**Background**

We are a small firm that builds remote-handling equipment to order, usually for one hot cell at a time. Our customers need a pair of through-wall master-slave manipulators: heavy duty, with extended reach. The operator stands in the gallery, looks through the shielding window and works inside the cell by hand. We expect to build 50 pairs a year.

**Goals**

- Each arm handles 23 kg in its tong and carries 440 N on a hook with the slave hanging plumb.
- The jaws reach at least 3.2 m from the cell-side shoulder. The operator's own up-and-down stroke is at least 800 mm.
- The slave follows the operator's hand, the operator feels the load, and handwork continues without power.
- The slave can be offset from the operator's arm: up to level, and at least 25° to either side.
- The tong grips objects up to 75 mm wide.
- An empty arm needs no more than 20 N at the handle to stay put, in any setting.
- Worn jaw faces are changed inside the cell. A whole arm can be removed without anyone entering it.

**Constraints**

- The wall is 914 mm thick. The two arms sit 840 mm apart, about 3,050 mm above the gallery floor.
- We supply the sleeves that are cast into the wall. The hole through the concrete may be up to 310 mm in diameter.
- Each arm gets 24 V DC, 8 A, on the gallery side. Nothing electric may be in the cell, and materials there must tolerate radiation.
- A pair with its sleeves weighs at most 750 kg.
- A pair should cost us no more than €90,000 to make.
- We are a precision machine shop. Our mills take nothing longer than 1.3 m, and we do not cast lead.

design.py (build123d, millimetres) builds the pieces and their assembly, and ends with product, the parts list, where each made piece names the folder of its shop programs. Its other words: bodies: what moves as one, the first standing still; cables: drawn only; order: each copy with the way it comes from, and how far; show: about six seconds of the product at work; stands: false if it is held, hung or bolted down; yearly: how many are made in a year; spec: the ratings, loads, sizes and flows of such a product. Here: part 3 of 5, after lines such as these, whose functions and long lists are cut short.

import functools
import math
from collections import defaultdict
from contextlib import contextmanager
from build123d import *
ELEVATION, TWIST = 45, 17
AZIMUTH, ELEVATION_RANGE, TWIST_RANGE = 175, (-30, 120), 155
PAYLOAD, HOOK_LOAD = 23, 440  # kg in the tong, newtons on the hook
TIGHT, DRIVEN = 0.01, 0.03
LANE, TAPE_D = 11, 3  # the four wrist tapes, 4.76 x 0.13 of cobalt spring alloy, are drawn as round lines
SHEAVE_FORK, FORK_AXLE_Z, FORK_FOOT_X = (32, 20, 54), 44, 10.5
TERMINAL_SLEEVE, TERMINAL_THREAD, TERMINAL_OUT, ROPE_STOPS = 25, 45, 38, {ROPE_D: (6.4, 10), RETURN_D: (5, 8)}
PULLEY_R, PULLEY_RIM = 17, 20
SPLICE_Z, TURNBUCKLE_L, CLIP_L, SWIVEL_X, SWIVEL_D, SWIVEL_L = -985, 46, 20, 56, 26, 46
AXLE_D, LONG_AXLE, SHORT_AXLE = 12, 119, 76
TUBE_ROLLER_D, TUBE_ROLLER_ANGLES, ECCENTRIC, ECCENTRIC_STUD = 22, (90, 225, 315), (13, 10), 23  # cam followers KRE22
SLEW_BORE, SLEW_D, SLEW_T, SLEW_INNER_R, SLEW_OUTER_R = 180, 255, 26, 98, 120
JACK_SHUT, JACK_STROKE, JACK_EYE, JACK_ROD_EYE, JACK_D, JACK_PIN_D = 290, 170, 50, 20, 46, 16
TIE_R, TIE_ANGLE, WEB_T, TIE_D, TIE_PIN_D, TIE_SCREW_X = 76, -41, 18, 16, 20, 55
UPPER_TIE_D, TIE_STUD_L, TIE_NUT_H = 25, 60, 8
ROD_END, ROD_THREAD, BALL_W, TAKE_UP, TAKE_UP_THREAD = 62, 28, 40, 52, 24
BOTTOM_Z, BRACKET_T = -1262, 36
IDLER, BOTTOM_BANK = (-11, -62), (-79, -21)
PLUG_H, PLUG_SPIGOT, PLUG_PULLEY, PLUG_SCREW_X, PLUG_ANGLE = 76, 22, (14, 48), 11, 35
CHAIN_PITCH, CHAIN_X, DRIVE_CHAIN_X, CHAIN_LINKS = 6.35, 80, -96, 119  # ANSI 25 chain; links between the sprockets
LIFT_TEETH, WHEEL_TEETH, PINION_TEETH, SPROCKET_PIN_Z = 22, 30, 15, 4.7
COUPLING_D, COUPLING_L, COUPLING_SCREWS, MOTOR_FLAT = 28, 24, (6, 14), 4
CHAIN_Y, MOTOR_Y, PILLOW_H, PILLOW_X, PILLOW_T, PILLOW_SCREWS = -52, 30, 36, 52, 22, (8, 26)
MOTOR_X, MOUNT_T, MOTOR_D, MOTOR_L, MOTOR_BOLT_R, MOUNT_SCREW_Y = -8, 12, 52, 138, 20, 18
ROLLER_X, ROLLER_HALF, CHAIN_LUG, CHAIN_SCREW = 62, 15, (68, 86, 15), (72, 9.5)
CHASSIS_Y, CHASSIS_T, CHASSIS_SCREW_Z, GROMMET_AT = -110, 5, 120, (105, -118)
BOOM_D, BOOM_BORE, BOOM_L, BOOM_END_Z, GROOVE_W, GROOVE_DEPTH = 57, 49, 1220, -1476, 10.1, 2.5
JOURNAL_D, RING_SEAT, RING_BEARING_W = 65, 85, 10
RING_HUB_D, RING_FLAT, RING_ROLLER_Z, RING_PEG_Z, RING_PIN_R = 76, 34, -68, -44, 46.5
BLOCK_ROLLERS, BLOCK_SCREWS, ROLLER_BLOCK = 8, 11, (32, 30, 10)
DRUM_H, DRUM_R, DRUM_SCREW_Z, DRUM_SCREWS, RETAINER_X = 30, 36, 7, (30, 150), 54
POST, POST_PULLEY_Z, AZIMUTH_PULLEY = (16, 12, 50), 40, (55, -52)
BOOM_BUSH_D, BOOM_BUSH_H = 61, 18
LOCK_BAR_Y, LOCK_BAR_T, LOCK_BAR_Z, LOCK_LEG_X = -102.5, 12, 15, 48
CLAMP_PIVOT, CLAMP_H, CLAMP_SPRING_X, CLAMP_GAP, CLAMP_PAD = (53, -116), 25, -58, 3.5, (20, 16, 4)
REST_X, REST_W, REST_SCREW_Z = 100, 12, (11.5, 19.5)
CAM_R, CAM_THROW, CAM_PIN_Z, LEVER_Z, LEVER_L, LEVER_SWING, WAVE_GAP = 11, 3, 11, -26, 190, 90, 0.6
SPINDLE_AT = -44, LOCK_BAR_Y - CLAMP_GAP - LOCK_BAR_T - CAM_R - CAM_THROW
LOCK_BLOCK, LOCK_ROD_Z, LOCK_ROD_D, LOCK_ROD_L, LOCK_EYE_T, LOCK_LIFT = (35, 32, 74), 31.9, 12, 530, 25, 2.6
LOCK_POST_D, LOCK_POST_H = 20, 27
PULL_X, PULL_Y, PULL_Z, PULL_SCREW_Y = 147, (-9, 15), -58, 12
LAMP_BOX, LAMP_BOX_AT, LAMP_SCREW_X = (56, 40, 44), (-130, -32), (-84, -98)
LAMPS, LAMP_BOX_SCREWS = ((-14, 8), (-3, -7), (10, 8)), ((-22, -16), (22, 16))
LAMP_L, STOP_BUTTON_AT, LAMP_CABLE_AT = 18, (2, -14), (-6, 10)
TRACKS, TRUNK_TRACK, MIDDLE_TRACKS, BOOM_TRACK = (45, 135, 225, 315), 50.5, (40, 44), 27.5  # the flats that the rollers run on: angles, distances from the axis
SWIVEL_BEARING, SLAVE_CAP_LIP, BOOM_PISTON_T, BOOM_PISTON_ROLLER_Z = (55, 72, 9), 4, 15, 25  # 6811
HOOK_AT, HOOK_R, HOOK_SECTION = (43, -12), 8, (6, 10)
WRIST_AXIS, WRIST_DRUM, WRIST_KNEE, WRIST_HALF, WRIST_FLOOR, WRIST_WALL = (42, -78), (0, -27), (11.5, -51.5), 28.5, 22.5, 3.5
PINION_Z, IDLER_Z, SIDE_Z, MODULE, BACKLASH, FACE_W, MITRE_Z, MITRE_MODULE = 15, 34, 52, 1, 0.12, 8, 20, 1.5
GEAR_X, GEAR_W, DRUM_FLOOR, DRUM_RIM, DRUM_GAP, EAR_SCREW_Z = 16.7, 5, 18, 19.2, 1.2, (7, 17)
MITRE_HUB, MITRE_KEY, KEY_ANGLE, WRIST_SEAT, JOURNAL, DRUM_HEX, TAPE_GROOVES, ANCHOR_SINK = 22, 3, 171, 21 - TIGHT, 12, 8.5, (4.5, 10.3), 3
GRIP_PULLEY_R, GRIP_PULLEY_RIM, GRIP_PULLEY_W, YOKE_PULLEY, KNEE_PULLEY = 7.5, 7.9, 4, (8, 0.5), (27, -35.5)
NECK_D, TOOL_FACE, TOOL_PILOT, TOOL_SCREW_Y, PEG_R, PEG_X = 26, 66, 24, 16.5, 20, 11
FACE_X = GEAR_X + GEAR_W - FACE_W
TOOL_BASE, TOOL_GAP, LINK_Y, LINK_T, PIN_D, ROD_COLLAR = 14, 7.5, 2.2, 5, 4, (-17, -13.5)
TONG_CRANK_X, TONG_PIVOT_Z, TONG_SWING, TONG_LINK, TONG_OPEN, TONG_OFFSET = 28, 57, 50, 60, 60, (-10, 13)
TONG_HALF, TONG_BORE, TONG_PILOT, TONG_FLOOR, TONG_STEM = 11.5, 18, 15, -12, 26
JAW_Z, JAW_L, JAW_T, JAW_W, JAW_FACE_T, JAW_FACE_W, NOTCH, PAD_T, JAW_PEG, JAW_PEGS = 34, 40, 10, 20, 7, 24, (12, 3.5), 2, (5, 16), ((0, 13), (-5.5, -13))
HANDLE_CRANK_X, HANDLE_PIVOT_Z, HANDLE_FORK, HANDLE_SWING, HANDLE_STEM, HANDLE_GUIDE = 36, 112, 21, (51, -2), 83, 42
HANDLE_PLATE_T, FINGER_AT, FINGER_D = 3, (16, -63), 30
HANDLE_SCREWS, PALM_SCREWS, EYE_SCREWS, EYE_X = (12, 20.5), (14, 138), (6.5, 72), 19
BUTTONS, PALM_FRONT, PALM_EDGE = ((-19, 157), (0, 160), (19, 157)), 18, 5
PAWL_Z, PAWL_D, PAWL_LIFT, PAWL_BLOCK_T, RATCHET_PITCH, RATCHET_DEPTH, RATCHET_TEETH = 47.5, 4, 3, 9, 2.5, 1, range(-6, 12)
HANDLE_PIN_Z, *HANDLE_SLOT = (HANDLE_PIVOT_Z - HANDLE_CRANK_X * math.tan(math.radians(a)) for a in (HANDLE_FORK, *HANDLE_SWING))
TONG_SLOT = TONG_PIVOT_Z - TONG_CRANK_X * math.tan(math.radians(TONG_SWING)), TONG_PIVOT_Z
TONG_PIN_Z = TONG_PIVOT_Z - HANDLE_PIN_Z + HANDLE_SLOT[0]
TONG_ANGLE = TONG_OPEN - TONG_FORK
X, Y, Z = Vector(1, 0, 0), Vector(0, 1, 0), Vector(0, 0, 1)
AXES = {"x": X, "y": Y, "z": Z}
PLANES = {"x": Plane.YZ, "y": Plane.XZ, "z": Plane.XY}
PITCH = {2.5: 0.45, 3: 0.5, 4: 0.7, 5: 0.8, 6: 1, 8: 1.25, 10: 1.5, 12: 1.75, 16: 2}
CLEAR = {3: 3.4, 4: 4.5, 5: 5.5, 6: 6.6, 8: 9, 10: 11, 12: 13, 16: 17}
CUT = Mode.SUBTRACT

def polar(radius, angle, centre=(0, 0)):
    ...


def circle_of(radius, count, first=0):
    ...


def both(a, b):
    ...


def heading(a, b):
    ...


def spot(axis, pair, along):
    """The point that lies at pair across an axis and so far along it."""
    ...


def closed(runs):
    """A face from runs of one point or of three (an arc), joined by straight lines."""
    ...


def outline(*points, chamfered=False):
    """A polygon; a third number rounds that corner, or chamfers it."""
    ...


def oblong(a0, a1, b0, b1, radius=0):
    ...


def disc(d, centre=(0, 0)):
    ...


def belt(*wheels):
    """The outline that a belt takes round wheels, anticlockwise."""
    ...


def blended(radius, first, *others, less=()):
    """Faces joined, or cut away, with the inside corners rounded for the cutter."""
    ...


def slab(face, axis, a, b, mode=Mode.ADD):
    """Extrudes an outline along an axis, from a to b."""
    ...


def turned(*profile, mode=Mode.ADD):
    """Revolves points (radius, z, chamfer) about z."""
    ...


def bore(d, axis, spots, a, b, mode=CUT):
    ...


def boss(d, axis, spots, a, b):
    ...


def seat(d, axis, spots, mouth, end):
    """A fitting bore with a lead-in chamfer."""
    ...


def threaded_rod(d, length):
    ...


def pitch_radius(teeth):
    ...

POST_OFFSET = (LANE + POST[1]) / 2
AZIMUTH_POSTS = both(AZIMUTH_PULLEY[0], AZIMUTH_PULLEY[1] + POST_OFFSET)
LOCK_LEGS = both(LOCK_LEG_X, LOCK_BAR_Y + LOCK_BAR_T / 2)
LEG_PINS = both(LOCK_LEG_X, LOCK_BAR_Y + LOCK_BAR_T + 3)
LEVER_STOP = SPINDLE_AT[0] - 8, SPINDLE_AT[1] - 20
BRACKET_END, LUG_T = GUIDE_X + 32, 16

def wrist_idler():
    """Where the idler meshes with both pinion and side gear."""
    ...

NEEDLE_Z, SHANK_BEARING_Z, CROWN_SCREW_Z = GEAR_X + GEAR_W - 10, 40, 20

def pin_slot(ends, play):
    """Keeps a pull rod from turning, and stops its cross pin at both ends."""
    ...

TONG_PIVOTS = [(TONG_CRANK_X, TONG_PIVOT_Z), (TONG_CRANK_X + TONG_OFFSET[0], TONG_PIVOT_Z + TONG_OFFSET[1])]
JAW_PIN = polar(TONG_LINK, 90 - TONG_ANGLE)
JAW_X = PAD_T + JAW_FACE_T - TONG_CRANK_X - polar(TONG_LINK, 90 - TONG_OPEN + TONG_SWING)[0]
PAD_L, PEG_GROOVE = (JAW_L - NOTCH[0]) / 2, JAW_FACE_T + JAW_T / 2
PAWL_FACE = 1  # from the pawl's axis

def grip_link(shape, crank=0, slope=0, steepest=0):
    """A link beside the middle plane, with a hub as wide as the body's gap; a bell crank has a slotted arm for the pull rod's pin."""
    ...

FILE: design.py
def make_handle_plate():
    """Its slot lets the rod go on 12 after the pads have met, which stretches the grip line to 260 N."""
    ear = HANDLE_CRANK_X + 6
    half = [(18, TOOL_BASE, 1), (18, 27, 3), (10, 33, 4), (10, 88, 6), (ear, 107, 5), (ear, 118, 5), (21, 134, 6), (21, 145, 3)]
    with BuildPart() as part:
        slab(outline(*half, *[(-x, z, r) for x, z, r in half[::-1]]), "z", 0, HANDLE_PLATE_T)
        slab(pin_slot(HANDLE_SLOT, 0.15), "z", 0, HANDLE_PLATE_T, CUT)
        bore(PIN_D, "z", both(HANDLE_CRANK_X, HANDLE_PIVOT_Z), 0, HANDLE_PLATE_T)
        bore(CLEAR[4], "z", both(*HANDLE_SCREWS) + both(*PALM_SCREWS), 0, HANDLE_PLATE_T)
        bore(3, "z", both(*EYE_SCREWS), 0, HANDLE_PLATE_T)
        bore(PAWL_D + 0.3, "z", [(0, PAWL_Z)], 0, HANDLE_PLATE_T)
    return part.part


def make_pawl_block():
    with BuildPart() as part:
        slab(oblong(-10, 10, PAWL_Z - 8, EYE_SCREWS[1] + 5, 3), "z", 0, PAWL_BLOCK_T)
        bore(8, "z", [(0, PAWL_Z)], 0, PAWL_BLOCK_T)
        bore(CLEAR[3], "z", both(*EYE_SCREWS), 0, PAWL_BLOCK_T)
    return part.part


def make_finger_lever():
    bow = belt((0, 0, 5.5), (-18, -32, -22), (*FINGER_AT, FINGER_D / 2 + 3), (-2, -28, 22))
    with BuildPart() as part:
        grip_link(bow, HANDLE_CRANK_X, HANDLE_FORK, HANDLE_SWING[0])
        seat(FINGER_D, "y", [FINGER_AT], LINK_Y, LINK_Y + LINK_T)
    return part.part


def make_finger_ring():
    r = FINGER_D / 2 + 0.02
    with BuildPart() as part:
        turned((r - 2, -15, 0.7), (r, -15, 0.5), (r, 15, 0.5), (r - 2, 15, 0.7))
    return part.part


def palm_outline():
    return belt((32, 155, 9), (0, 165, 19), (-32, 155, 9))


def make_palm_grip():
    """The operator's palm lies on it; it holds the thumb button and the two direction buttons."""
    with BuildPart() as part:
        slab(palm_outline(), "y", -14, PALM_FRONT)
        fillet([e for e in part.edges() if abs(e.center().Y - 2) > 15], PALM_EDGE)
        slab(blended(4.5, palm_outline(), oblong(-20, 20, 129, 150, 3)), "y", -TOOL_GAP, TOOL_GAP)
        bore(4, "y", both(*PALM_SCREWS), -TOOL_GAP, TOOL_GAP)
        bore(8, "y", BUTTONS, PALM_FRONT, PALM_FRONT - 10)
        bore(8 - PITCH[8], "y", BUTTONS, PALM_FRONT, -9)
        bore(7, "x", [(-4, BUTTONS[0][1])], -45, BUTTONS[2][0])
    return part.part


def make_lock_eyes():
    """Takes the padlock that tags a parked unit out of use; it blocks no motion."""
    t = 2
    with BuildPart() as part:
        slab(outline((-EYE_X, 26), (-EYE_X, 0, 2 * t), (EYE_X, 0, 2 * t), (EYE_X, 26), (EYE_X - t, 26), (EYE_X - t, t, t), (t - EYE_X, t, t), (t - EYE_X, 26)), "z", -7, 7)
        bore(CLEAR[3], "y", both(EYE_SCREWS[0], 0), 0, t)
        bore(7.4, "x", [(18, 0)], -EYE_X, EYE_X)
    return part.part


# ---------------------------------------------------------------- springs
SPRINGS = {"clamp": (11, 1, CLAMP_GAP + 9), "tong": (17, 1.3, round(TONG_PIN_Z + ROD_COLLAR[0] - TONG_FLOOR, 2))}  # outside, wire, fitted length


def spring(outer, wire, length):
    boss(outer, "z", [(0, 0)], 0, length)
    bore(outer - 2 * wire, "z", [(0, 0)], 0, length)


def make_clamp_spring():
    with BuildPart() as part:
        spring(*SPRINGS["clamp"])
    return part.part


def make_tong_spring():
    with BuildPart() as part:
        spring(*SPRINGS["tong"])
    return part.part


# ---------------------------------------------------------------- standard parts
HEAD_D = {2.5: 4.5, 3: 5.5, 4: 7, 5: 8.5, 6: 10, 8: 13, 10: 16, 12: 18}
KEY = {2.5: 2, 3: 2.5, 4: 3, 5: 4, 6: 5, 8: 6, 10: 8, 12: 10}
HEXAGON = {6: (10, 4), 8: (13, 5.3), 10: (16, 6.4), 12: (18, 7.5), 16: (24, 10)}
SHOULDER = {8: (6, 11, 13, 5.5), 12: (10, 16, 18, 9), 16: (12, 18, 24, 11), 20: (16, 22, 30, 14)}  # ISO 7379: thread, its length, head, its height
ORIGIN = [(0, 0)]


def hexagon(flats):
    return outline(*circle_of(flats / math.sqrt(3), 6))


def make_cap_screw(m, length):
    with BuildPart() as part:
        turned((0, -length), (m / 2, -length, min(0.12 * m, 0.6)), (m / 2, 0), (HEAD_D[m] / 2, 0), (HEAD_D[m] / 2, m, 0.1 * m), (0, m))
        slab(hexagon(KEY[m]), "z", m, 0.45 * m, CUT)
    return part.part


def make_button_screw(m, length):
    r, high = 0.95 * m - 0.6 * (m == 8), 0.55 * m
    with BuildPart() as part:
        revolve(Plane.XZ * closed([[(0, -length)], [(m / 2, -length)], [(m / 2, 0)], [(r, 0)], [(r, 0.15 * high), (0.72 * r, 0.7 * high), (0.42 * r, high)], [(0, high)]]), Axis.Z)
        slab(hexagon(0.6 * m), "z", high, 0.3 * high, CUT)
    return part.part


def make_countersunk_screw(m, length):
    with BuildPart() as part:
        turned((0, -length), (m / 2, -length, 0.1 * m), (m / 2, -0.62 * m), (1.12 * m, 0), (0, 0))
        slab(hexagon(0.6 * m), "z", 0, -0.44 * m, CUT)
    return part.part


def make_hex_bolt(m, length):
    with BuildPart() as part:
        turned((0, -length), (m / 2, -length, 0.6), (m / 2, 0), (0, 0))
        slab(hexagon(HEXAGON[m][0]), "z", 0, HEXAGON[m][1])
    return part.part


def make_set_screw(m, length):
    with BuildPart() as part:
        turned((0, -length), (m / 2, -length, min(0.12 * m, 0.6)), (m / 2, 0), (0, 0))
        slab(hexagon(m / 2), "z", 0, -0.39 * length, CUT)
    return part.part

def make_shoulder_screw(d, length):
    m, thread, head, high = SHOULDER[d]
    with BuildPart() as part:
        turned((0, -length - thread), (m / 2, -length - thread, 0.6), (m / 2, -length), (d / 2 - 0.01, -length), (d / 2 - 0.01, 0), (head / 2, 0), (head / 2, high, 0.6), (0, high))
        slab(hexagon(d / 2), "z", high, 0.4 * high, CUT)
    return part.part


def make_dowel(d, length):
    with BuildPart() as part:
        turned((0, 0), (d / 2, 0, d / 10), (d / 2, length, d / 10), (0, length))
    return part.part


def make_hard_dowel(d, length):
    with BuildPart() as part:
        turned((0, 0), (d / 2 + 0.005, 0, min(d / 10, 1)), (d / 2 + 0.005, length, min(d / 10, 1)), (0, length))
    return part.part


def make_key():
    with BuildPart() as part:
        Box(GEAR_W, MITRE_KEY, MITRE_KEY)
    return part.part


def make_lock_nut(m):
    flats = HEXAGON[m][0]
    with BuildPart() as part:
        slab(hexagon(flats), "z", 0, 0.9 * m)
        turned((0, 0.9 * m), (0.47 * flats, 0.9 * m), (0.4 * flats, 1.2 * m), (0, 1.2 * m))
        bore(m, "z", ORIGIN, 0, 1.2 * m)
    return part.part


def make_magnet():
    with BuildPart() as part:
        turned((0, 0), (3, 0, 0.15), (3, 3, 0.15), (0, 3))
    return part.part


def make_headed_pin():
    with BuildPart() as part:
        turned((0, -10), (PIN_D / 2, -10, 0.4), (PIN_D / 2, 0), (3.5, 0), (3.5, 2.2, 1.2), (0, 2.2))
    return part.part


def make_washer(bore_d, d, thickness):
    with BuildPart() as part:
        boss(d, "z", ORIGIN, 0, thickness)
        bore(bore_d, "z", ORIGIN, 0, thickness)
    return part.part


def make_thin_nut(m):
    with BuildPart() as part:
        slab(hexagon(HEXAGON[m][0]), "z", 0, m / 2)
        bore(m, "z", ORIGIN, 0, m / 2)
    return part.part


def make_circlip(groove, d, thickness):
    with BuildPart() as part:
        slab(disc(d).cut(disc(groove), oblong(0, d, -groove / 16, groove / 16)), "z", 0, thickness)
    return part.part


def make_hex_spacer(m, length):
    with BuildPart() as part:
        slab(hexagon(1.6 * m), "z", 0, length)
        boss(m, "z", ORIGIN, -6, 0)
        bore(m, "z", ORIGIN, length, length - 2 * m - 1)
    return part.part


def race(bore_d, d):
    return bore_d + 0.32 * (d - bore_d)


def make_inner_ring(bore_d, d, width):
    with BuildPart() as part:
        spring(race(bore_d, d), (race(bore_d, d) - bore_d) / 2, width)
    return part.part


def make_outer_ring(bore_d, d, width, flange=0):
    with BuildPart() as part:
        turned((race(bore_d, d) / 2 + 0.3, 0), (d / 2, 0, 0.3), (d / 2, width, 0.3), (race(bore_d, d) / 2 + 0.3, width))
        if flange:
            turned((d / 2 - 1, width - flange), (d / 2 + flange, width - flange), (d / 2 + flange, width), (d / 2 - 1, width))
    return part.part


def make_sheave_bearing(bore_d, d, width):
    """The bearing and the two spacers or thrust washers that fill its lane are drawn as one piece."""
    r, half, hub = d / 2, LANE / 2, bore_d / 2 + 1.5
    with BuildPart() as part:
        turned((bore_d / 2, -half), (hub, -half), (hub, -width / 2), (r, -width / 2), (r, width / 2), (hub, width / 2), (hub, half), (bore_d / 2, half))
    return part.part


def make_pulley():
    floor, half = PULLEY_R - TAPE_D / 2, LANE / 2
    side = [(3, half), (6, half), (6, 3), (13, 3), (14, 4), (PULLEY_RIM, 4, 0.5), (PULLEY_RIM, 2.5), (floor, 1.6)]
    with BuildPart() as part:
        turned(*side, *[(r, -z, *more) for r, z, *more in side[::-1]])
    return part.part


def make_cam_follower(d, width, m, stud):
    """z = 0 is the face that it is screwed to."""
    r = d / 2 - 0.02
    with BuildPart() as part:
        turned((0, -stud), (m / 2, -stud, 0.3), (m / 2, 0), (0.35 * d, 0), (0.35 * d, 0.5), (r, 0.5, 0.3), (r, width + 0.5, 0.3), (0, width + 0.5))
        slab(hexagon(0.3 * d), "z", width + 0.5, width / 2, CUT)
    return part.part


def make_eccentric_follower():
    """Turning its eccentric collar sets the tube's height and play; a nut locks it."""
    with BuildPart() as part:
        add(make_cam_follower(TUBE_ROLLER_D, 12, 10, ECCENTRIC_STUD))
        boss(ECCENTRIC[0], "z", ORIGIN, -ECCENTRIC[1], 0)
    return part.part


def make_track_roller(bore_d, d, width):
    hole, r, half = bore_d / 2 + 0.01, d / 2 - 0.03, width / 2
    side = [(hole, half), (0.39 * d, half), (0.39 * d, half - 0.5), (r, half - 0.5, 0.3)]
    with BuildPart() as part:
        turned(*side, *[(a, -z, *more) for a, z, *more in side[::-1]])
    return part.part


def make_rope_terminal():
    """z = 0 at the end of its thread; its two nuts tension the rope that is swaged in the other end."""
    with BuildPart() as part:
        turned((0, 0), (3, 0, 0.6), (3, TERMINAL_THREAD), (3.2, TERMINAL_THREAD), (3.2, TERMINAL_THREAD + TERMINAL_SLEEVE, 0.8), (0, TERMINAL_THREAD + TERMINAL_SLEEVE))
    return part.part


def make_tie_stud():
    with BuildPart() as part:
        threaded_rod(TIE_D, TIE_STUD_L)
    return part.part


def make_ball_plunger():
    """z = 0 at its ball's tip."""
    with BuildPart() as part:
        turned((0, 0), (0.7, 0, 0.4), (0.7, 0.6), (1.5, 0.6, 0.3), (1.5, 7.6), (0, 7.6))
        slab(hexagon(1.5), "z", 7.6, 6, CUT)
    return part.part


PAWL_SEAT = TOOL_GAP + HANDLE_PLATE_T + PAWL_BLOCK_T


def make_pawl_body():
    with BuildPart() as part:
        boss(8, "z", ORIGIN, -8, 8)
        slab(hexagon(10), "z", 0, 4)
        bore(PAWL_D + 0.05, "z", ORIGIN, -8, 8)
    return part.part


def make_pawl_pin():
    """Its spring presses it in; pulled out and given a quarter turn, it stays out."""
    tip = 4.05 - RATCHET_DEPTH - PAWL_SEAT
    with BuildPart() as part:
        turned((0, tip), (PAWL_D / 2, tip), (PAWL_D / 2, 8), (7, 8, 0.5), (7, 18, 1.5), (0, 18))
        slab(oblong(PAWL_FACE, PAWL_D, tip, tip + 1.5), "x", -PAWL_D, PAWL_D, CUT)
        slab(outline((PAWL_FACE - 0.6, tip), (PAWL_FACE - 4.6, tip + 3), (PAWL_FACE - 4.6, tip)), "x", -PAWL_D, PAWL_D, CUT)
    return part.part


def make_index_ring_inner():
    split = (SLEW_INNER_R + SLEW_OUTER_R) / 2 - 0.1
    with BuildPart() as part:
        turned((SLEW_BORE / 2, 0.6), (split, 0.6), (split, 8), (split + 5, 13), (split, 18), (split, SLEW_T), (SLEW_BORE / 2, SLEW_T))
        bore(CLEAR[8], "z", circle_of(SLEW_INNER_R, 6), 0, SLEW_T)
    return part.part


def make_index_ring_outer():
    split, top = (SLEW_INNER_R + SLEW_OUTER_R) / 2 + 0.1, SLEW_T - 0.6
    with BuildPart() as part:
        turned((split, 0), (SLEW_D / 2, 0, 0.6), (SLEW_D / 2, top, 0.6), (split, top), (split, 18), (split + 5, 13), (split, 8))
        bore(8, "z", circle_of(SLEW_OUTER_R, 6, 30), 0, top)
    return part.part


def make_jack_case():
    """The foot's pin lies along z; the motor lies beside the tube."""
    with BuildPart() as part:
        slab(belt((0, 0, 16), (24, -16, 0), (24, 16, 0)), "z", 0.1 - JACK_EYE / 2, JACK_EYE / 2 - 0.1)
        slab(belt((0, 0, JACK_D / 2), (-52, 0, JACK_D / 2)), "x", 22, 70)
        boss(32, "x", ORIGIN, 70, JACK_SHUT - 28)
        boss(JACK_D - 2, "x", [(-52, 0)], 70, 190)
        bore(20.1, "x", ORIGIN, 75, JACK_SHUT)
        bore(JACK_PIN_D + 0.05, "z", ORIGIN, -JACK_EYE, JACK_EYE)
    return part.part


def make_jack_rod():
    with BuildPart() as part:
        boss(30, "z", ORIGIN, 0.1 - JACK_ROD_EYE / 2, JACK_ROD_EYE / 2 - 0.1)
        boss(20, "x", ORIGIN, 78 - JACK_SHUT, -26)
        boss(16, "x", ORIGIN, -26, -10)
        bore(JACK_PIN_D + 0.05, "z", ORIGIN, -JACK_ROD_EYE, JACK_ROD_EYE)
    return part.part


def make_rod_end_ball():
    with BuildPart() as part:
        Sphere(19)
        boss(24, "z", ORIGIN, -BALL_W / 2, BALL_W / 2)
        bore(TIE_PIN_D + 0.02, "z", ORIGIN, -BALL_W, BALL_W)
    return part.part


def make_rod_end_eye():
    with BuildPart() as part:
        boss(50, "z", ORIGIN, -6, 6)
        slab(oblong(20, 30, -9, 9), "z", -6, 6)
        boss(24, "x", ORIGIN, 30, ROD_END)
        Sphere(19.05, mode=CUT)
        bore(TIE_D, "x", ORIGIN, ROD_END - ROD_THREAD, ROD_END)
    return part.part


def make_take_up_case():
    with BuildPart() as part:
        turned((TIE_D / 2, -TAKE_UP), (15, -TAKE_UP, 1), (15, 24, 1), (10.05, 24), (10.05, -10), (0, -10), (0, TAKE_UP_THREAD - TAKE_UP), (TIE_D / 2, TAKE_UP_THREAD - TAKE_UP))
    return part.part


def make_take_up_plunger():
    with BuildPart() as part:
        turned((0, -8), (10, -8), (10, 26), (12, 26), (12, TAKE_UP, 0.5), (TIE_D / 2, TAKE_UP), (TIE_D / 2, TAKE_UP - TAKE_UP_THREAD), (0, TAKE_UP - TAKE_UP_THREAD))
    return part.part


TOOTH_TIP, SPROCKET_NOSE, SPROCKET_HUB = 1.7, 4.5, 8


def toothed_disc(teeth):
    r, step = pitch_radius(teeth), 360 / teeth
    runs = [[polar(r + TOOTH_TIP, (k - 0.42) * step), polar(r - 1.65, k * step), polar(r + TOOTH_TIP, (k + 0.42) * step)] for k in range(teeth)]
    slab(closed(runs), "z", -1.4, 1.4)


def make_sprocket(teeth):
    with BuildPart() as part:
        toothed_disc(teeth)
        turned((0, -SPROCKET_NOSE), (8.5, -SPROCKET_NOSE), (8.5, -3.5), (11, -3.5), (11, SPROCKET_HUB), (0, SPROCKET_HUB))
        bore(AXLE_D, "z", ORIGIN, -SPROCKET_NOSE, SPROCKET_HUB)
        bore(4, "x", [(0, SPROCKET_PIN_Z)], -12, 12)  # cross-drilled with its shaft
    return part.part


def make_idler_sprocket():
    with BuildPart() as part:
        toothed_disc(LIFT_TEETH)
        boss(18, "z", ORIGIN, -7.9, 7.9)
        bore(8.05, "z", ORIGIN, -8, 8)
    return part.part


def chain(span, first, second, half=3.9):
    """Runs from the origin down z; the rollers are left out."""
    run = lambda off: belt((0, 0, pitch_radius(first) + off), (0, -span, pitch_radius(second) + off))
    slab(run(2.9).cut(run(-2.9)), "x", -half, half)
    slab(run(TOOTH_TIP + 0.03), "x", -1.6, 1.6, CUT)
    links = [-(k + 0.5) * CHAIN_PITCH for k in range(int(span / CHAIN_PITCH))]
    gaps = [oblong(-1.6, 1.6, z - 1.5, z + 1.5) for z in links] + [oblong(*sorted((s * 2.5, s * 5)), z - 1.5, z + 1.5) for z in links[::2] for s in (-1, 1)]
    slab(Sketch(gaps), "y", -40, 40, CUT)


def make_lift_chain():
    with BuildPart() as part:
        chain(CHAIN_LINKS * CHAIN_PITCH, LIFT_TEETH, LIFT_TEETH)
    return part.part


def make_drive_chain():
    with BuildPart() as part:
        chain(MOTOR_Y - CHAIN_Y, WHEEL_TEETH, PINION_TEETH, 4.45)
    return part.part


def make_gearmotor():
    with BuildPart() as part:
        turned((5.05, 4), (13, 4, 0.5), (13, 0), (MOTOR_D / 2, 0, 0.5), (MOTOR_D / 2, -50), (22, -50), (22, -MOTOR_L, 2), (0, -MOTOR_L), (0, -20), (5.05, -20))
        bore(4, "z", both(MOTOR_BOLT_R, 0), 0, -10)
    return part.part


def make_gearmotor_shaft():
    with BuildPart() as part:
        turned((0, -19.9), (5, -19.9), (5, 32, 0.5), (0, 32))
        slab(oblong(MOTOR_FLAT, 6, -5, 5), "z", 12, 32, CUT)
    return part.part


def make_mitre_gear():
    """The apex of the pitch cone is the origin."""
    pitch, m = MITRE_Z * MITRE_MODULE / 2, MITRE_MODULE
    heel = lambda up: (pitch + up / math.sqrt(2), pitch - up / math.sqrt(2))
    toe, (root_r, root_z) = 0.72, heel(-1.25 * m)
    flank = [(-1.4 * m, 0.98 * m), (-0.5 * m, 0.88 * m), (0, 0.74 * m), (0.5 * m, 0.54 * m), (m, 0.28 * m)]  # height over the pitch cone, half thickness
    points = [Vector(heel(up)[0], s * half, heel(up)[1]) for s in (1, -1) for up, half in flank[::s]]
    tooth = Solid.make_loft([Wire.make_polygon([p * share for p in points]) for share in (toe, 1)], True)
    with BuildPart() as part:
        turned((8 - TIGHT, toe * root_z), (toe * root_r, toe * root_z), (root_r, root_z), (root_r - 0.6, GEAR_X), (MITRE_HUB / 2, GEAR_X), (MITRE_HUB / 2, GEAR_X + GEAR_W, 0.3), (8 - TIGHT, GEAR_X + GEAR_W))
        slab(oblong((MITRE_HUB - MITRE_KEY) / 2, MITRE_HUB, 0.01 - MITRE_KEY / 2, MITRE_KEY / 2 - 0.01).rotate(Axis.Z, KEY_ANGLE), "z", GEAR_X, GEAR_X + GEAR_W, CUT)
        add([tooth.rotate(Axis.Z, k * 360 / MITRE_Z) for k in range(MITRE_Z)])
    return part.part


def panel_part(m, inside, head, high):
    """A lamp, button or switch that is screwed into a wall at z = 0."""
    turned((0, -inside), (m / 2, -inside), (m / 2, 0), (head / 2, 0), (head / 2, 2), (0.38 * head, 2), (0.38 * head, high, 0.15 * head), (0, high))


def make_lamp():
    with BuildPart() as part:
        panel_part(8, LAMP_L, 12, 8)
    return part.part


def make_button():
    with BuildPart() as part:
        panel_part(8, 9, 11, 6)
    return part.part


def make_stop_button():
    with BuildPart() as part:
        panel_part(12, 12, 18, 7)
    return part.part


def make_limit_switch(gap):
    """gap is the distance from its seat to the face that carries its magnet."""
    with BuildPart() as part:
        panel_part(8, gap - 2, 13, 7)
    return part.part


def make_supply_plug():
    with BuildPart() as part:
        panel_part(16, 12, 24, 22)
    return part.part


def make_grommet():
    with BuildPart() as part:
        turned((7.5, -1.5), (11.8, -1.5), (11.8, 0), (11, 0), (11, CHASSIS_T), (13, CHASSIS_T), (13, CHASSIS_T + 1.5), (7.5, CHASSIS_T + 1.5))
    return part.part


def make_lock_housing():
    """Swivels on its post; the pull cable enters at the top and frees the rod."""
    long, wide, high = LOCK_BLOCK
    with BuildPart() as part:
        Box(long, wide, high, align=(Align.CENTER, Align.CENTER, Align.MIN))
        slab(hexagon(19), "z", high, high + 6)
        boss(8, "z", ORIGIN, high + 6, high + 16)
        bore(LOCK_ROD_D + 0.1, "x", [(0, LOCK_ROD_Z)], -long / 2, long / 2)
        bore(LOCK_POST_D + 0.05, "z", ORIGIN, 0, LOCK_POST_H - LOCK_LIFT + 0.2)
    return part.part


def make_lock_rod():
    with BuildPart() as part:
        threaded_rod(LOCK_ROD_D, LOCK_ROD_L)
        boss(18, "z", ORIGIN, LOCK_ROD_L - 1, LOCK_ROD_L + 1)  # the stop washer and its screw
        slab(hexagon(10), "z", LOCK_ROD_L + 1, LOCK_ROD_L + 5)
    return part.part


def make_pull_control():
    """The end of a pull cable; z = 0 is its bracket's underside."""
    with BuildPart() as part:
        turned((0, -24), (9, -24, 0.8), (9, -21), (2.5, -19), (2.5, -4), (8, -4), (8, 0), (5, 0), (5, 12), (3.5, 12), (3.5, 70, 1), (0, 70))
    return part.part


def make_turnbuckle():
    with BuildPart() as part:
        boss(4.5, "z", ORIGIN, 0, TURNBUCKLE_L)
        slab(hexagon(6.5), "z", 7, TURNBUCKLE_L - 7)
        bore(TAPE_D + 0.1, "z", ORIGIN, 0, TURNBUCKLE_L)
    return part.part


def make_tape_clip():
    with BuildPart() as part:
        slab(oblong(-4, 4, 0, CLIP_L, 1), "y", -2.5, 2.5)
        boss(3.5, "y", [(0, 5), (0, CLIP_L - 5)], -3.5, 3.5)
        bore(TAPE_D + 0.1, "z", ORIGIN, 0, CLIP_L)
    return part.part


def make_tape_splice():
    """It is 0.5 thick, and is drawn round the tape's round line."""
    with BuildPart() as part:
        slab(oblong(-2.5, 2.5, -2, 2, 0.8), "z", 0, CLIP_L)
        bore(TAPE_D + 0.1, "z", ORIGIN, 0, CLIP_L)
    return part.part


def make_swivel_block():
    """Joins an azimuth cable to its turnbuckle; the cable's eye round the sheave is drawn straight."""
    with BuildPart() as part:
        slab(belt((0, 4, 4), (0, SWIVEL_L - SWIVEL_D / 2, SWIVEL_D / 2)), "y", -3.5, 3.5)
        boss(7, "y", [(0, SWIVEL_L - SWIVEL_D / 2)], -5, 5)
        boss(4, "y", [(0, 5)], -4.5, 4.5)
        bore(2.1, "z", ORIGIN, -1, SWIVEL_L + 1)
    return part.part


def make_ball_knob():
    with BuildPart() as part:
        Sphere(15)
        slab(disc(30), "z", -13, -16, CUT)
        bore(8, "z", ORIGIN, -13, 2)
    return part.part


SHACKLE = 26, 7, 66  # the legs' spacing, wire, length


def make_padlock():
    apart, wire, length = SHACKLE
    with BuildPart() as part:
        slab(oblong(-11, 11, apart / 2 - 22, apart / 2 + 22, 6), "x", EYE_X + 2, EYE_X + 42)
        bore(wire + 0.1, "x", [(0, 0), (0, apart)], EYE_X, EYE_X + 14)
    return part.part


def make_padlock_shackle():
    """The upper leg lies along x."""
    apart, wire, length = SHACKLE
    bend = EYE_X + 2 - length + (apart + wire) / 2
    with BuildPart() as part:
        boss(wire, "x", [(0, 0), (0, apart)], bend, EYE_X + 14)
        revolve(Plane.YZ.offset(bend) * disc(wire), Axis((bend, 0, apart / 2), Y), 180)
    return part.part


# ---------------------------------------------------------------- placing
PLACES, BODIES, PLAN, STEPS = defaultdict(list), defaultdict(list, wall=[]), defaultdict(list), [[]]
HANDS, SIDES, HERE = {"left": -1, "right": 1}, (-1, 1), Location()


def listed(vector):
    return [round(v, 10) for v in vector]


def aim(out, pair=(0, 0), level=0):
    """Points a piece's z along one of the axes, at pair across that axis and level along it."""
    axis = max(AXES, key=lambda a: abs(AXES[a].dot(out)))
    return Location(Plane(spot(axis, pair, level), x_dir=PLANES[axis].x_dir, z_dir=out))


def facing(origin, x_way, z_way):
    return Location(Plane(origin, x_dir=x_way, z_dir=z_way))


def about(axis, angle):
    return Rot(*(axis * angle))


def flipped(side, axis):
    """The left copy is the right one turned half round."""
    return about(axis, 90 - 90 * side)


def join(kind, first, *others):
    PLAN["joins"] += [[first, other, kind] for other in others]
    return first


def couple(follower, driver, **how):
    PLAN["couples"].append({"follows": follower.joint["name"], "drive": driver.joint["name"], **how})


def stop(site, end, first, second):
    PLAN["stops"].append({"joint": site.joint["name"], "at": site.joint["range"][end], "between": [first, second]})


def drive(site, by, rated, peak, speed):
    PLAN["drives"].append({"joint": site.joint["name"], "by": by, "rated": rated, "peak": peak, "speed": speed, "brake": True})


class Site:
    """A frame on one body of one unit. What is put there is listed in the order of assembly."""

    def __init__(self, frame, hand, body="wall", joint=None):
        self.frame, self.hand, self.body, self.joint = frame, hand, body, joint

    def __mul__(self, place):
        return Site(self.frame * place, self.hand, self.body, self.joint)

    def on(self, other):
        return Site(self.frame, self.hand, other.body, other.joint)

    def point(self, *at):
        return listed((self.frame * Pos(*at)).position)

    def way(self, vector):
        return listed((self.frame * Pos(vector)).position - self.frame.position)

    def local(self, other, *at):
        return (self.frame.inverse() * other.frame * Pos(*at)).position

    def moving(self, kind, name, body, axis, span=None, **more):
        joint = {"name": f"{self.hand} {name}", "type": kind, "on": self.body, "moves": f"{self.hand} {body}", "at": self.point(0, 0, 0), "axis": self.way(axis), **more}
        if span:
            joint["range"] = [round(v, 2) for v in span]
        PLAN["joints"].append(joint)
        return Site(self.frame, self.hand, joint["moves"], joint)

    def hinge(self, name, body, axis, span=None, **more):
        return self.moving("hinge", name, body, axis, span, **more)

    def slide(self, name, body, axis, span=None, **more):
        return self.moving("slide", name, body, axis, span, **more)

    def loop(self, other, at, axis, **more):
        PLAN["loops"].append({"between": [self.body, other.body], "at": self.point(*at), "axis": self.way(axis), **more})

    def lay(self, piece, place=HERE):
        PLACES[piece].append(self.frame * place)
        BODIES[self.body].append(f"{piece}-{len(PLACES[piece])}")
        return BODIES[self.body][-1]

    def step(self, names, come=None, travel=40):
        """come is the way that they come from, a list of moves out of their place, or a word."""
        if isinstance(come, Vector):
            how = {"from": self.way(come), "travel": travel}
        else:
            how = {"path": [self.way(move) for move in come]} if isinstance(come, list) else {"in_place": come} if come else {}
        STEPS[-1].append({"put": list(names), **how})
        return names

    def put(self, piece, place=HERE, come=None, travel=40):
        return self.step([self.lay(piece, place)], come, travel)[0]

    def row(self, piece, out, spots, level, travel=None):
        """Screws, pins or washers that come in side by side; a screw's name ends in its length."""
        travel = travel or float(piece.split("x")[-1]) + 18
        return self.step([self.lay(piece, aim(out, s, level)) for s in spots], out, travel)

    def around(self, piece, axis, angles, level, radius):
        ways = [spot(axis, polar(1, angle), 0) for angle in angles]
        return [self.put(piece, facing(out * radius + AXES[axis] * level, AXES[axis], out), out, 22) for out in ways]

    def bolts(self, m, length, out, spots, level):
        washer = WASHERS[m][2]
        self.row(f"Washer M{m}", out, spots, level, 10)
        return self.row(f"Hex bolt M{m}x{length}", out, spots, level + washer * sum(out))

    @contextmanager
    def group(self, name, come, travel=40):
        """Pieces that are put together on the bench first."""
        STEPS.append([])
        yield
        name = f"{name} {len(PLAN['order']) + 1}"
        PLAN["order"].append({"group": name, "steps": STEPS.pop()})
        self.step(["@" + name], come, travel)

    def bearing(self, size, place, housing, inner, come, travel=20):
        """The outer ring is pressed into a housing on this body; gives the inner ring, which goes with the other. Shafts under inner rings are k5, drawn at their nominal size."""
        rings = self.lay(f"Bearing {size} outer", place), self.on(inner).lay(f"Bearing {size} inner", place)
        join("press", rings[0], housing)
        return self.step(rings, come, travel)[1]

    def spring(self, kind, place, other, come, travel=55):
        name = self.put(f"{kind.title()} spring", place, come, travel)
        PLAN["springs"].append({"copy": name, "from": [self.body, (self * place).point(0, 0, 0)], "to": [other.body, (self * place).point(0, 0, SPRINGS[kind][2])]})


WASHERS = {10: (10.5, 20, 2), 12: (13, 24, 2.5), 16: (17, 30, 3)}
BEARINGS = {"F6001": (12, 28, 8), "6004": (20, 42, 12), "6801": (12, 21, 5), "6901": (12, 24, 6), "6811": SWIVEL_BEARING, "6813": (65, 85, 10), "32904": (20, 37, 12), "32906": (30, 47, 12)}  # bore, outside, width
FIVE, SEVEN, NINE = range(-2, 3), (-4, -2, -1, 0, 1, 2, 4), range(-4, 5)


def bank(site, centre, lanes, come, travel, piece="Sheave"):
    for k in lanes:
        with site.group("sheave", come, travel):
            place = aim(X, centre, k * LANE)
            sheave = site.put(piece, place)
            join("press", site.put(f"{piece} bearing", place, X, 12), sheave)


def pulley_post(site, screw, depth, come=Z):
    """The site is the post's foot; the pulley stands on its -y side."""
    with site.group("pulley post", come, 70):
        site.put("Pulley post")
        site.row("Pulley", -Y, [(0, POST_PULLEY_Z)], -POST_OFFSET, 15)
        site.row("Cap screw M6x20", -Y, [(0, POST_PULLEY_Z)], -POST_OFFSET - LANE / 2)
    site.row(screw, -Z, ORIGIN, -depth)


def sheave_fork(site, screw, depth, come):
    """The site is the fork's foot; the axle lies along x."""
    with site.group("sheave fork", come, 45):
        fork = site.put("Sheave fork")
        bank(site, (0, FORK_AXLE_Z), [0], Z, 40, "Rope sheave")
        join("press", site.put("Hard dowel 12x32", aim(X, (0, FORK_AXLE_Z), -SHEAVE_FORK[0] / 2), X), fork)
    site.row(screw, -Z, both(FORK_FOOT_X, 0), -depth)


def rope_terminal(site, thickness):
    """The site is the face of a lug that is so thick; the rope leaves along z."""
    with site.group("rope terminal", Z, 40):
        site.put("Rope terminal", Pos(0, 0, -TERMINAL_OUT))
        site.row("Thin nut M6", -Z, ORIGIN, 3, 45)
    site.row("Thin nut M6", -Z, ORIGIN, -thickness, 20)


def track_rollers(site, housing, roller, radius, level, come):
    pin, d, _, length = roller
    for angle in TRACKS:
        axle = site * about(Z, angle) * Pos(radius, 0, level)
        name = axle.put(f"Track roller {d}", aim(Y), come, d + 5)
        join("press", axle.put(f"Hard dowel {pin}x{length}", aim(Y, level=-length / 2), Y, length + 5), housing)
    return name


def roller_blocks(site, flat, level):
    """Gives one of the rollers, which run in the tracks of a tube."""
    for s in SIDES:
        block = site * facing((s * flat, 0, level), Z, X * s)
        with block.group("roller block", Z):
            block.put("Roller block")
            rollers = block.row("Cam follower 10", -Z, both(BLOCK_ROLLERS, 0), 0, 15)
        block.row("Cap screw M4x16", Z, [(0, -BLOCK_SCREWS), (0, BLOCK_SCREWS)], ROLLER_BLOCK[2])
    return rollers[0]


def guide_rollers(site, spots, out):
    site.row("Guide roller", out, spots, 0, 40)
    site.row("Shoulder screw 8x30", out, spots, ROLLER_HALF * sum(out))


def jack(base, name, foot, axis, crank, pin):
    """A screw jack from a foot on one body to a pin on another; gives the sites of its case and its rod."""
    way = base.local(crank, *pin) - Vector(foot)
    case = (base * facing(foot, way, axis)).hinge(f"{name} jack foot", f"{name} jack", Z)
    rod = (case * Pos(way.length, 0, 0)).slide(f"{name} jack stroke", f"{name} jack rod", X, (JACK_SHUT - way.length, JACK_SHUT + JACK_STROKE - way.length))
    rod.loop(crank, (0, 0, 0), Z)
    return case, rod


def lock(name, eye_base, block_base):
    """Both sites have z along their screws, and z = 0 on the face that carries them."""
    way = eye_base.local(block_base, 0, 0, 0)
    turn = about(Z, heading((0, 0), (way.X, way.Y)))
    rod = (eye_base * turn).hinge(f"{name} lock eye", f"{name} lock rod", Z)
    reach = math.hypot(way.X, way.Y)
    block = (rod * Pos(reach, 0, way.Z + LOCK_LIFT)).slide(f"{name} lock", f"{name} lock block", X, (70 - reach, LOCK_ROD_L + 5 - reach))
    block.loop(block_base, (0, 0, 10), Z)
    return eye_base, block_base, rod, block


def lock_post(site, plate):
    """The site is the face of a plate that is so thick."""
    site.put("Lock post", HERE, Z, 20)
    site.row(f"Countersunk screw M12x{max(35, plate + 15)}", -Z, ORIGIN, -plate)


def lock_rod(eye_base, block_base, rod, block):
    """Gives the two copies that hold the setting."""
    with rod.group("rod lock", Z, 40):
        unit = rod.step([block.lay("Lock housing"), rod.lay("Lock rod", aim(X, (0, LOCK_EYE_T / 2), 25))])
        rod.put("Rod eye", HERE, -X, 30)
    eye_base.put("Circlip 20", Pos(0, 0, LOCK_EYE_T - LOCK_LIFT + 0.15), Z, 15)
    return unit


# ---------------------------------------------------------------- wrist, handle and tong
def meshed(teeth, centre, other_teeth, other_centre, other_angle):
    """The angle at which a gear's first tooth stands when it meshes with another."""
    way = heading(other_centre, centre)
    return way + 180 + (180 - (other_angle - way) * other_teeth) / teeth


def fit_wrist(boom, name, own_stops):
    """The site is the boom's end; the master's wrist has the stops, the slave's the hook. Gives the sites of the yoke and of the tool flange."""
    twist, idler_at = HANDS[boom.hand] * TWIST, wrist_idler()
    free = {"holds_by": "hand"} if own_stops else {}  # or by the tape lock, when it is shut
    yoke = (boom * Pos(0, *WRIST_AXIS) * Rot(ELEVATION - 180, 0, 0)).hinge(f"{name} elevation", f"{name} yoke", X, [a - ELEVATION for a in ELEVATION_RANGE], **free)
    shank = (yoke * Rot(0, 0, twist)).hinge(f"{name} twist", f"{name} shank", Z, (-TWIST_RANGE - twist, TWIST_RANGE - twist), **free)
    words = {s: f"{name} {'right' if s > 0 else 'left'}" for s in SIDES}
    sides = {s: (yoke * Rot(-s * twist, 0, 0)).hinge(f"{words[s]} side gear", f"{words[s]} side gear", X) for s in SIDES}
    idlers = {s: (boom * Pos(0, *idler_at)).hinge(f"{words[s]} idler", f"{words[s]} idler", X) for s in SIDES}
    drums = {s: (boom * Pos(0, *WRIST_DRUM)).hinge(f"{words[s]} drum", f"{words[s]} drum", X) for s in SIDES}
    idler_angle = {s: meshed(IDLER_Z, idler_at, SIDE_Z, WRIST_AXIS, ELEVATION + 90 - s * twist) for s in SIDES}
    gear_level = {s: s * (FACE_X + FACE_W / 2) - FACE_W / 2 for s in SIDES}
    side_gears, idler_gears, pegs = {}, {}, {}

    def shell(s):
        with boom.group("shell", X * s, 60):
            name = boom.put("Right shell" if s > 0 else "Left shell")
            join("press", boom.bearing("6801", aim(X * s, WRIST_AXIS, s * (WRIST_FLOOR + 0.2)), name, yoke, -X * s), trunnions[s])
        return name

    def idler(s):
        with boom.group("idler", X * s, 30):
            idler_gears[s] = idlers[s].put("Idler gear", aim(X, level=gear_level[s]) * about(Z, idler_angle[s]))
            join("press", idlers[s].put("Idler bearing", aim(X, level=gear_level[s]), X, 12), idler_gears[s])
        boom.row("Idler spacer", X * s, [idler_at], s * (GEAR_X + GEAR_W), 10)
        PLAN["followers"].append({"joint": idlers[s].joint["name"], "between": [idler_gears[s], side_gears[s]], "pushed": True})

    with boom.group("wrist", -Z, 40):
        with boom.group("differential", None):
            spindle = yoke.put("Wrist yoke")
            for centre in both(*YOKE_PULLEY):
                yoke.put("Grip pulley", aim(X, centre), -Z, 20)
            join("press", spindle, *yoke.row("Hard dowel 4x16", X, both(*YOKE_PULLEY), -8))
            trunnions = {s: join("glue", yoke.put("Trunnion", aim(X * s), X * s, 15), spindle) for s in SIDES}  # retaining compound
            with shank.group("shank", Z, 50):
                neck = shank.put("Wrist shank")
                join("press", spindle, shank.bearing("6901", Pos(0, 0, SHANK_BEARING_Z), neck, yoke, Z, 30))
                crown = join("press", shank.put("Mitre gear", HERE, -Z, 15), neck)
                join("press", shank.put("Needle bearing", Pos(0, 0, NEEDLE_Z), -Z, 15), crown)
                shank.around("Set screw M3x3", "z", [KEY_ANGLE], CROWN_SCREW_Z, (MITRE_HUB - MITRE_KEY) / 2 + 3)
            yoke.put("Circlip 12", Pos(0, 0, SHANK_BEARING_Z + 6.05), Z, 25)
            for s, side in sides.items():
                with side.group("side gear", X * s, 25):
                    mitre = side.put("Mitre gear", facing((0, 0, 0), Z, X * s) * about(Z, 180 / MITRE_Z))
                    join("press", side.put("Key", Pos(s * (GEAR_X + GEAR_W / 2), 0, -MITRE_HUB / 2), -Z, 10), mitre)
                    side_gears[s] = join("press", side.put("Side gear", facing((s * FACE_X, 0, 0), -Z, X * s), X * s, 15), mitre)
                    pegs[s] = join("press", side.put("Hard dowel 3x10", aim(X * s, (0, -PEG_R), s * PEG_X), X * s, 15), side_gears[s])
                    join("press", side.put("Needle bearing", aim(X * s, level=s * NEEDLE_Z), X * s, 15), mitre)
                yoke.row("Thrust washer", X * s, ORIGIN, s * (GEAR_X + GEAR_W + 0.05), 10)
                couple(side, shank, ratio=-s, between=[mitre, crown])
        with boom.group("idler axle", -X, 60):
            boom.put("Idler axle", aim(X, idler_at))
            boom.put("Idler sleeve", aim(X, idler_at, 0.1 - FACE_X), X, 45)
            idler(-1)
        left = shell(-1)
        boom.put("Hard dowel 4x50", aim(X, KNEE_PULLEY, -25), X, 30)
        for piece, level in (("Pulley spacer", 0.05 - WRIST_FLOOR), ("Grip pulley", 0), ("Pulley spacer", GRIP_PULLEY_W / 2 + 0.05)):
            boom.put(piece, aim(X, KNEE_PULLEY, level), X, 50)
        with boom.group("drums", X, 60):
            boom.put("Drum axle", aim(X, WRIST_DRUM))
            boom.put("Drum spacer", aim(X, WRIST_DRUM, 0.05 - DRUM_GAP), X, 35)
            pinions = {}
            for s, drum in drums.items():
                with drum.group("drum", X * s, 30):
                    angle = meshed(PINION_Z, WRIST_DRUM, IDLER_Z, idler_at, idler_angle[s])
                    spool = drum * aim(X * s) * about(Z, s * angle)
                    hub = spool.put("Wrist drum")
                    spool.row("Cap screw M2.5x5", Y, [(0, z) for z in TAPE_GROOVES], DRUM_FLOOR - ANCHOR_SINK)
                    pinions[s] = join("glue", drum.put("Drum pinion", aim(X, level=gear_level[s]) * about(Z, angle), X * s, 15), hub)  # retaining compound; the hexagon takes the torque
        idler(1)
        shell(1)
        for s in SIDES:
            boom.row("Countersunk screw M3x10", X * s, [WRIST_DRUM, idler_at], s * WRIST_HALF)
            couple(drums[s], idlers[s], ratio=-IDLER_Z / PINION_Z, between=[pinions[s], idler_gears[s]])
    ears, floor = [(0, z) for z in EAR_SCREW_Z], BOOM_D / 2 - GROOVE_DEPTH
    boom.row("Button screw M4x6", -X, ears, -floor)
    if own_stops:
        boom.row("Button screw M4x6", X, ears, floor)
        for end in (0, 1):
            stop(yoke, end, neck, left)
            stop(shank, end, neck, pegs[1])
    else:
        PLAN["carries"].append({"on": [boom.put("Load hook", HERE, X, 20)], "newtons": HOOK_LOAD, "way": boom.way(-Z)})  # with the slave hanging plumb
        boom.row("Button screw M4x16", X, ears, HOOK_AT[0] - HOOK_R)
    return yoke, shank * Pos(0, 0, TOOL_FACE)


def tool_screws(flange):
    flange.row("Cap screw M5x20", Z, [(0, -TOOL_SCREW_Y), (0, TOOL_SCREW_Y)], TOOL_BASE)


def slotted_link(flange, rod, name, pivot, side):
    """A lever whose slot takes the pull rod's pin."""
    link = (flange * flipped(side, Z) * Pos(spot("y", pivot, 0))).hinge(name, name, Y)
    pin = link.local(rod, 0, 0, 0)
    link.loop(rod, pin, Y, type="slot", along=link.way(pin.normalized()))
    return link

def fit_handle(flange):
    face = TOOL_GAP + HANDLE_PLATE_T
    pawl = (flange * aim(-Y, (0, PAWL_Z), -PAWL_SEAT)).slide("grip ratchet", "pawl", Z, (0, PAWL_LIFT))
    # The range ends where the tong is shut; the last 12 of the slot, in which the grip line only stretches, are left out of it
    rod = (flange * Pos(0, 0, HANDLE_PIN_Z)).slide("grip", "handle rod", Z, (HANDLE_SLOT[0] - HANDLE_PIN_Z, TONG_PIN_Z - TONG_SLOT[0]), after={pawl.joint["name"]: PAWL_LIFT})
    flange.put("Handle base", HERE, Z)
    tool_screws(flange)
    stem = rod.put("Handle rod", HERE, Z, 60)
    for s in SIDES:
        lever = slotted_link(flange, rod, f"{'finger' if s > 0 else 'thumb'} lever", (HANDLE_CRANK_X, HANDLE_PIVOT_Z), s)
        with lever.group("lever", Y, 40):
            bow = lever.put("Finger lever")
            join("press", lever.put("Finger ring", aim(Y, FINGER_AT), Y, 30), bow)
    plates = [flange.put("Handle plate", aim(-Y, level=s * (TOOL_GAP + HANDLE_PLATE_T / 2) + HANDLE_PLATE_T / 2), Z, 140) for s in SIDES]
    pin = join("press", rod.put("Dowel 4x20", aim(Y, level=-10), Y, 25), stem)
    for pivot in flange.row("Dowel 4x20", Y, both(HANDLE_CRANK_X, HANDLE_PIVOT_Z), -10):
        join("press", pivot, *plates)
    with flange.group("palm grip", Z, 60):
        flange.put("Palm grip")
        flange.row("Button", Y, BUTTONS, PALM_FRONT, 15)
    for s in SIDES:
        flange.row("Button screw M4x10", Y * s, both(*HANDLE_SCREWS) + both(*PALM_SCREWS), s * face)
    flange.put("Pawl block", aim(-Y, level=-face), -Y)
    flange.row("Cap screw M3x12", -Y, both(*EYE_SCREWS), -PAWL_SEAT)
    pawl.joint["holds_by"] = pawl.step([pawl.on(flange).lay("Pawl body"), pawl.lay("Pawl pin")], Z, 25)
    rod.joint["holds_by"] = [pawl.joint["holds_by"][1], stem]
    eyes = flange.put("Lock eyes", Pos(0, face, EYE_SCREWS[1]), Y)
    flange.row("Button screw M3x5", Y, both(*EYE_SCREWS), face + 2)
    padlock = flange * Pos(0, face + 18, EYE_SCREWS[1]) * flipped(-HANDS[flange.hand], Z)
    join("linked", padlock.put("Padlock shackle", HERE, -X, 70), eyes)
    padlock.put("Padlock", HERE, X)
    stop(rod, 0, pin, plates[0])
    return rod


def jaw_face(jaw):
    face = jaw * Pos(JAW_X - JAW_FACE_T, 0, JAW_Z)
    with face.group("jaw face", -X, 15):
        plate = face.put("Jaw face")
        join("press", plate, *face.row("Jaw peg", X, JAW_PEGS, 0, 15))
        join("glue", plate, *face.step([face.lay("Jaw pad", facing((-PAD_T, 0, s * (JAW_L - PAD_L) / 2), Z, X)) for s in SIDES], -X, 10))
    jaw.row("Ball plunger", Y, [(JAW_X + JAW_T / 2, JAW_Z + JAW_PEGS[0][1])], 2, 15)


def fit_tong(flange, grip):
    rod = (flange * Pos(0, 0, TONG_PIN_Z)).slide("tong pull", "tong rod", Z, [z - TONG_PIN_Z for z in TONG_SLOT])
    with flange.group("tong", Z):
        body = flange.put("Tong body")
        join("press", flange.put("Spring seat", Pos(0, 0, -TONG_PILOT), -Z, 10), body)
        flange.spring("tong", Pos(0, 0, TONG_FLOOR), rod, Z, 90)
        stem = rod.put("Tong rod", HERE, Z, 80)
        for s in SIDES:
            word = "upper" if s > 0 else "lower"
            crank = slotted_link(flange, rod, f"{word} tong crank", TONG_PIVOTS[0], s)
            link = (crank.on(flange) * Pos(spot("y", TONG_OFFSET, 0))).hinge(f"{word} tong link", f"{word} tong link", Y)
            jaw = (crank * Pos(spot("y", JAW_PIN, 0))).hinge(f"{word} jaw", f"{word} jaw", Y)
            jaw.loop(link, spot("y", TONG_OFFSET, 0), Y)
            with crank.group("jaw", (2 * X + Z).normalized(), 60):
                blade = jaw.put("Jaw")
                jaw_face(jaw)
                crank.put("Tong crank", HERE, Y, 20)
                link.put("Tong link", Rot(0, TONG_ANGLE, 0), Y, 20)
                join("press", blade, *jaw.row("Headed pin", Y, [(0, 0), TONG_OFFSET], TOOL_GAP - 0.2, 15))
            join("press", body, *crank.on(flange).row("Dowel 4x24", Y, [(0, 0), TONG_OFFSET], -12))
        stop(grip, 1, join("press", rod.put("Dowel 4x24", aim(Y, level=-12), Y, 30), stem), body)
    tool_screws(flange)
    PLAN["tools"].append({"on": body, "at": flange.point(0, 0, TONG_PIVOT_Z + JAW_PIN[1] + JAW_Z), "payload_kg": PAYLOAD})
    return rod


# ---------------------------------------------------------------- master
def ring_bearings(bracket, housing, ring):
    """Both sites are the bracket's top face."""
    return [bracket.bearing("6813", Pos(0, 0, z), housing, ring, Z, 45) for z in (-2 * RING_BEARING_W, -RING_BEARING_W)]


def azimuth_drum(ring):
    with ring.group("azimuth drum", Z):
        ring.put("Azimuth drum")
        ring.around("Set screw M5x6", "z", DRUM_SCREWS, DRUM_SCREW_Z, JOURNAL_D / 2 + 6)


def guide_plug(site, come):
    """The site is the plug's outer end, with z toward the tube."""
    with site.group("guide plug", come, 80):
        plug = site.put("Guide plug")
        site.put("Pulley", aim(Y, PLUG_PULLEY), X)
        join("press", site.put("Dowel 6x24", aim(Y, PLUG_PULLEY, -12), Y), plug)
    join("press", plug, *[site.put("Dowel 6x16", aim(Y * s, (0, PLUG_H + PLUG_SPIGOT / 2), s * 8.7), Y * s, 20) for s in SIDES])


def bottom_bracket(master, ring):
    foot, ring = master * Pos(0, 0, BOTTOM_Z), ring * Pos(0, 0, BOTTOM_Z)
    bracket = foot.put("Bottom bracket")
    races = ring_bearings(foot, bracket, ring)
    with ring.group("azimuth ring", -Z, 70):
        hub = join("press", ring.put("Azimuth ring"), *races)
        join("press", ring.put("Boom bush", Pos(0, 0, DRUM_H - BOOM_BUSH_H), Z, 25), hub)
        roller = roller_blocks(ring, RING_FLAT, RING_ROLLER_Z)
    peg = join("press", ring.put("Hard dowel 4x20", aim(-Y, (0, RING_PEG_Z), -30), -Y, 15), hub)
    foot.put("Bearing retainer", HERE, Z, 10)
    foot.row("Cap screw M4x10", Z, both(RETAINER_X, 0), 2)
    azimuth_drum(ring)
    pin = join("press", foot.put("Hard dowel 4x24", Pos(0, RING_PIN_R, -BRACKET_T - 12), -Z, 20), bracket)
    for x, y in AZIMUTH_POSTS:
        pulley_post(foot * Pos(x, y, 0), "Cap screw M6x50", BRACKET_T)
    bank(foot, BOTTOM_BANK, FIVE, -Z, 60)
    foot.put("Short axle", aim(X, BOTTOM_BANK), X, 110)
    foot.row("Set screw M5x8", Z, [(33, BOTTOM_BANK[0])], BOTTOM_BANK[1] + AXLE_D / 2 + 8)
    return bracket, roller, peg, pin


def tape_lock(master, head, bracket):
    foot = master * Pos(0, 0, BOTTOM_Z)
    swing = math.degrees(CAM_THROW / (CLAMP_PIVOT[0] - SPINDLE_AT[0] - CAM_THROW))
    bar = foot.on((foot * Pos(*CLAMP_PIVOT, 0)).hinge("tape clamp", "clamp bar", Z, (0, swing)))
    lever = (foot * Pos(*SPINDLE_AT, 0)).hinge("tape lock", "lock lever", Z, (-LEVER_SWING, 0))
    cam = lever.put("Lock cam", HERE, Z)
    wave = lever.put("Wave washer M10", Pos(0, 0, -LUG_T - WAVE_GAP + 0.05), -Z, 30)
    spindle = lever.put("Lock spindle", HERE, -Z, 50)
    join("press", lever.put("Hard dowel 4x20", aim(X, (0, CAM_PIN_Z), -10), X, 25), cam, spindle)
    pin = join("press", foot.put("Dowel 8x30", aim(Z, LEVER_STOP, -30), Z), bracket)
    join("press", bracket, *foot.row("Dowel 6x16", Z, LEG_PINS, -10))
    with foot.group("tape clamp", Z, 60):
        anvil = foot.put("Fixed bar", Pos(0, LOCK_BAR_Y, 0))
        foot.spring("clamp", aim(-Y, (CLAMP_SPRING_X, LOCK_BAR_Z), LOCK_BAR_Y + 2), bar, -Y)
        with bar.group("clamp bar", -Y, 20):
            jaw = bar.put("Clamp bar")
            pads = bar.row("Clamp pad", Y, both(1.5 * LANE, LOCK_BAR_Z), LOCK_BAR_Y - CLAMP_GAP, 10)
            join("glue", jaw, *pads)
    foot.row("Shoulder screw 12x25", Z, [CLAMP_PIVOT], CLAMP_H)
    foot.row("Cap screw M6x45", -Z, LOCK_LEGS, -BRACKET_T)
    rest = foot.put("Lever rest", Pos(REST_X, LOCK_BAR_Y, 0), -Y)
    foot.row("Button screw M4x16", -Y, [(REST_X, z) for z in REST_SCREW_Z], LOCK_BAR_Y - 6)
    arm = lever.put("Lock lever", aim(X, (0, LEVER_Z), -10), X, 40)
    lever.row("Ball knob", X, [(0, LEVER_Z)], LEVER_L - 12, 20)
    lever.joint["holds_by"] = [wave, bracket]  # shut, the cam also stands at dead centre
    PLAN["followers"].append({"joint": bar.joint["name"], "between": [jaw, cam], "toward": 1})
    stop(lever, 0, arm, pin)
    stop(lever, 1, arm, rest)
    head.joint["holds_by"] = [pads[0], anvil]  # the pads press each wrist tape on its land with 340 N
    with foot.group("lamp box", -Y, 60):
        x, z = LAMP_BOX_AT
        box = foot * Pos(x, LOCK_BAR_Y - 2, z)
        box.put("Lamp box")
        box.row("Lamp", -Y, LAMPS, -LAMP_BOX[1], 25)
        box.row("Stop button", -Z, [STOP_BUTTON_AT], -LAMP_BOX[2] / 2, 20)
        foot.put("Lamp box lid", aim(-Y, level=LOCK_BAR_Y), Y, 10)
        box.row("Button screw M4x10", Y, LAMP_BOX_SCREWS, 2)
    foot.row("Cap screw M4x12", -Y, [(x, LOCK_BAR_Z) for x in LAMP_SCREW_X], LOCK_BAR_Y - 2)
    foot.put("Pull bracket", Pos(BRACKET_END, 0, 0), X)
    foot.row("Cap screw M5x12", X, both(PULL_SCREW_Y, -20), BRACKET_END + 2)
    foot.step([foot.lay("Pull control", Pos(PULL_X + 2, y, PULL_Z)) for y in PULL_Y], -Z, 80)
    foot.row("Thin nut M10", Z, [(PULL_X + 2, y) for y in PULL_Y], PULL_Z + 2, 75)
    return lever
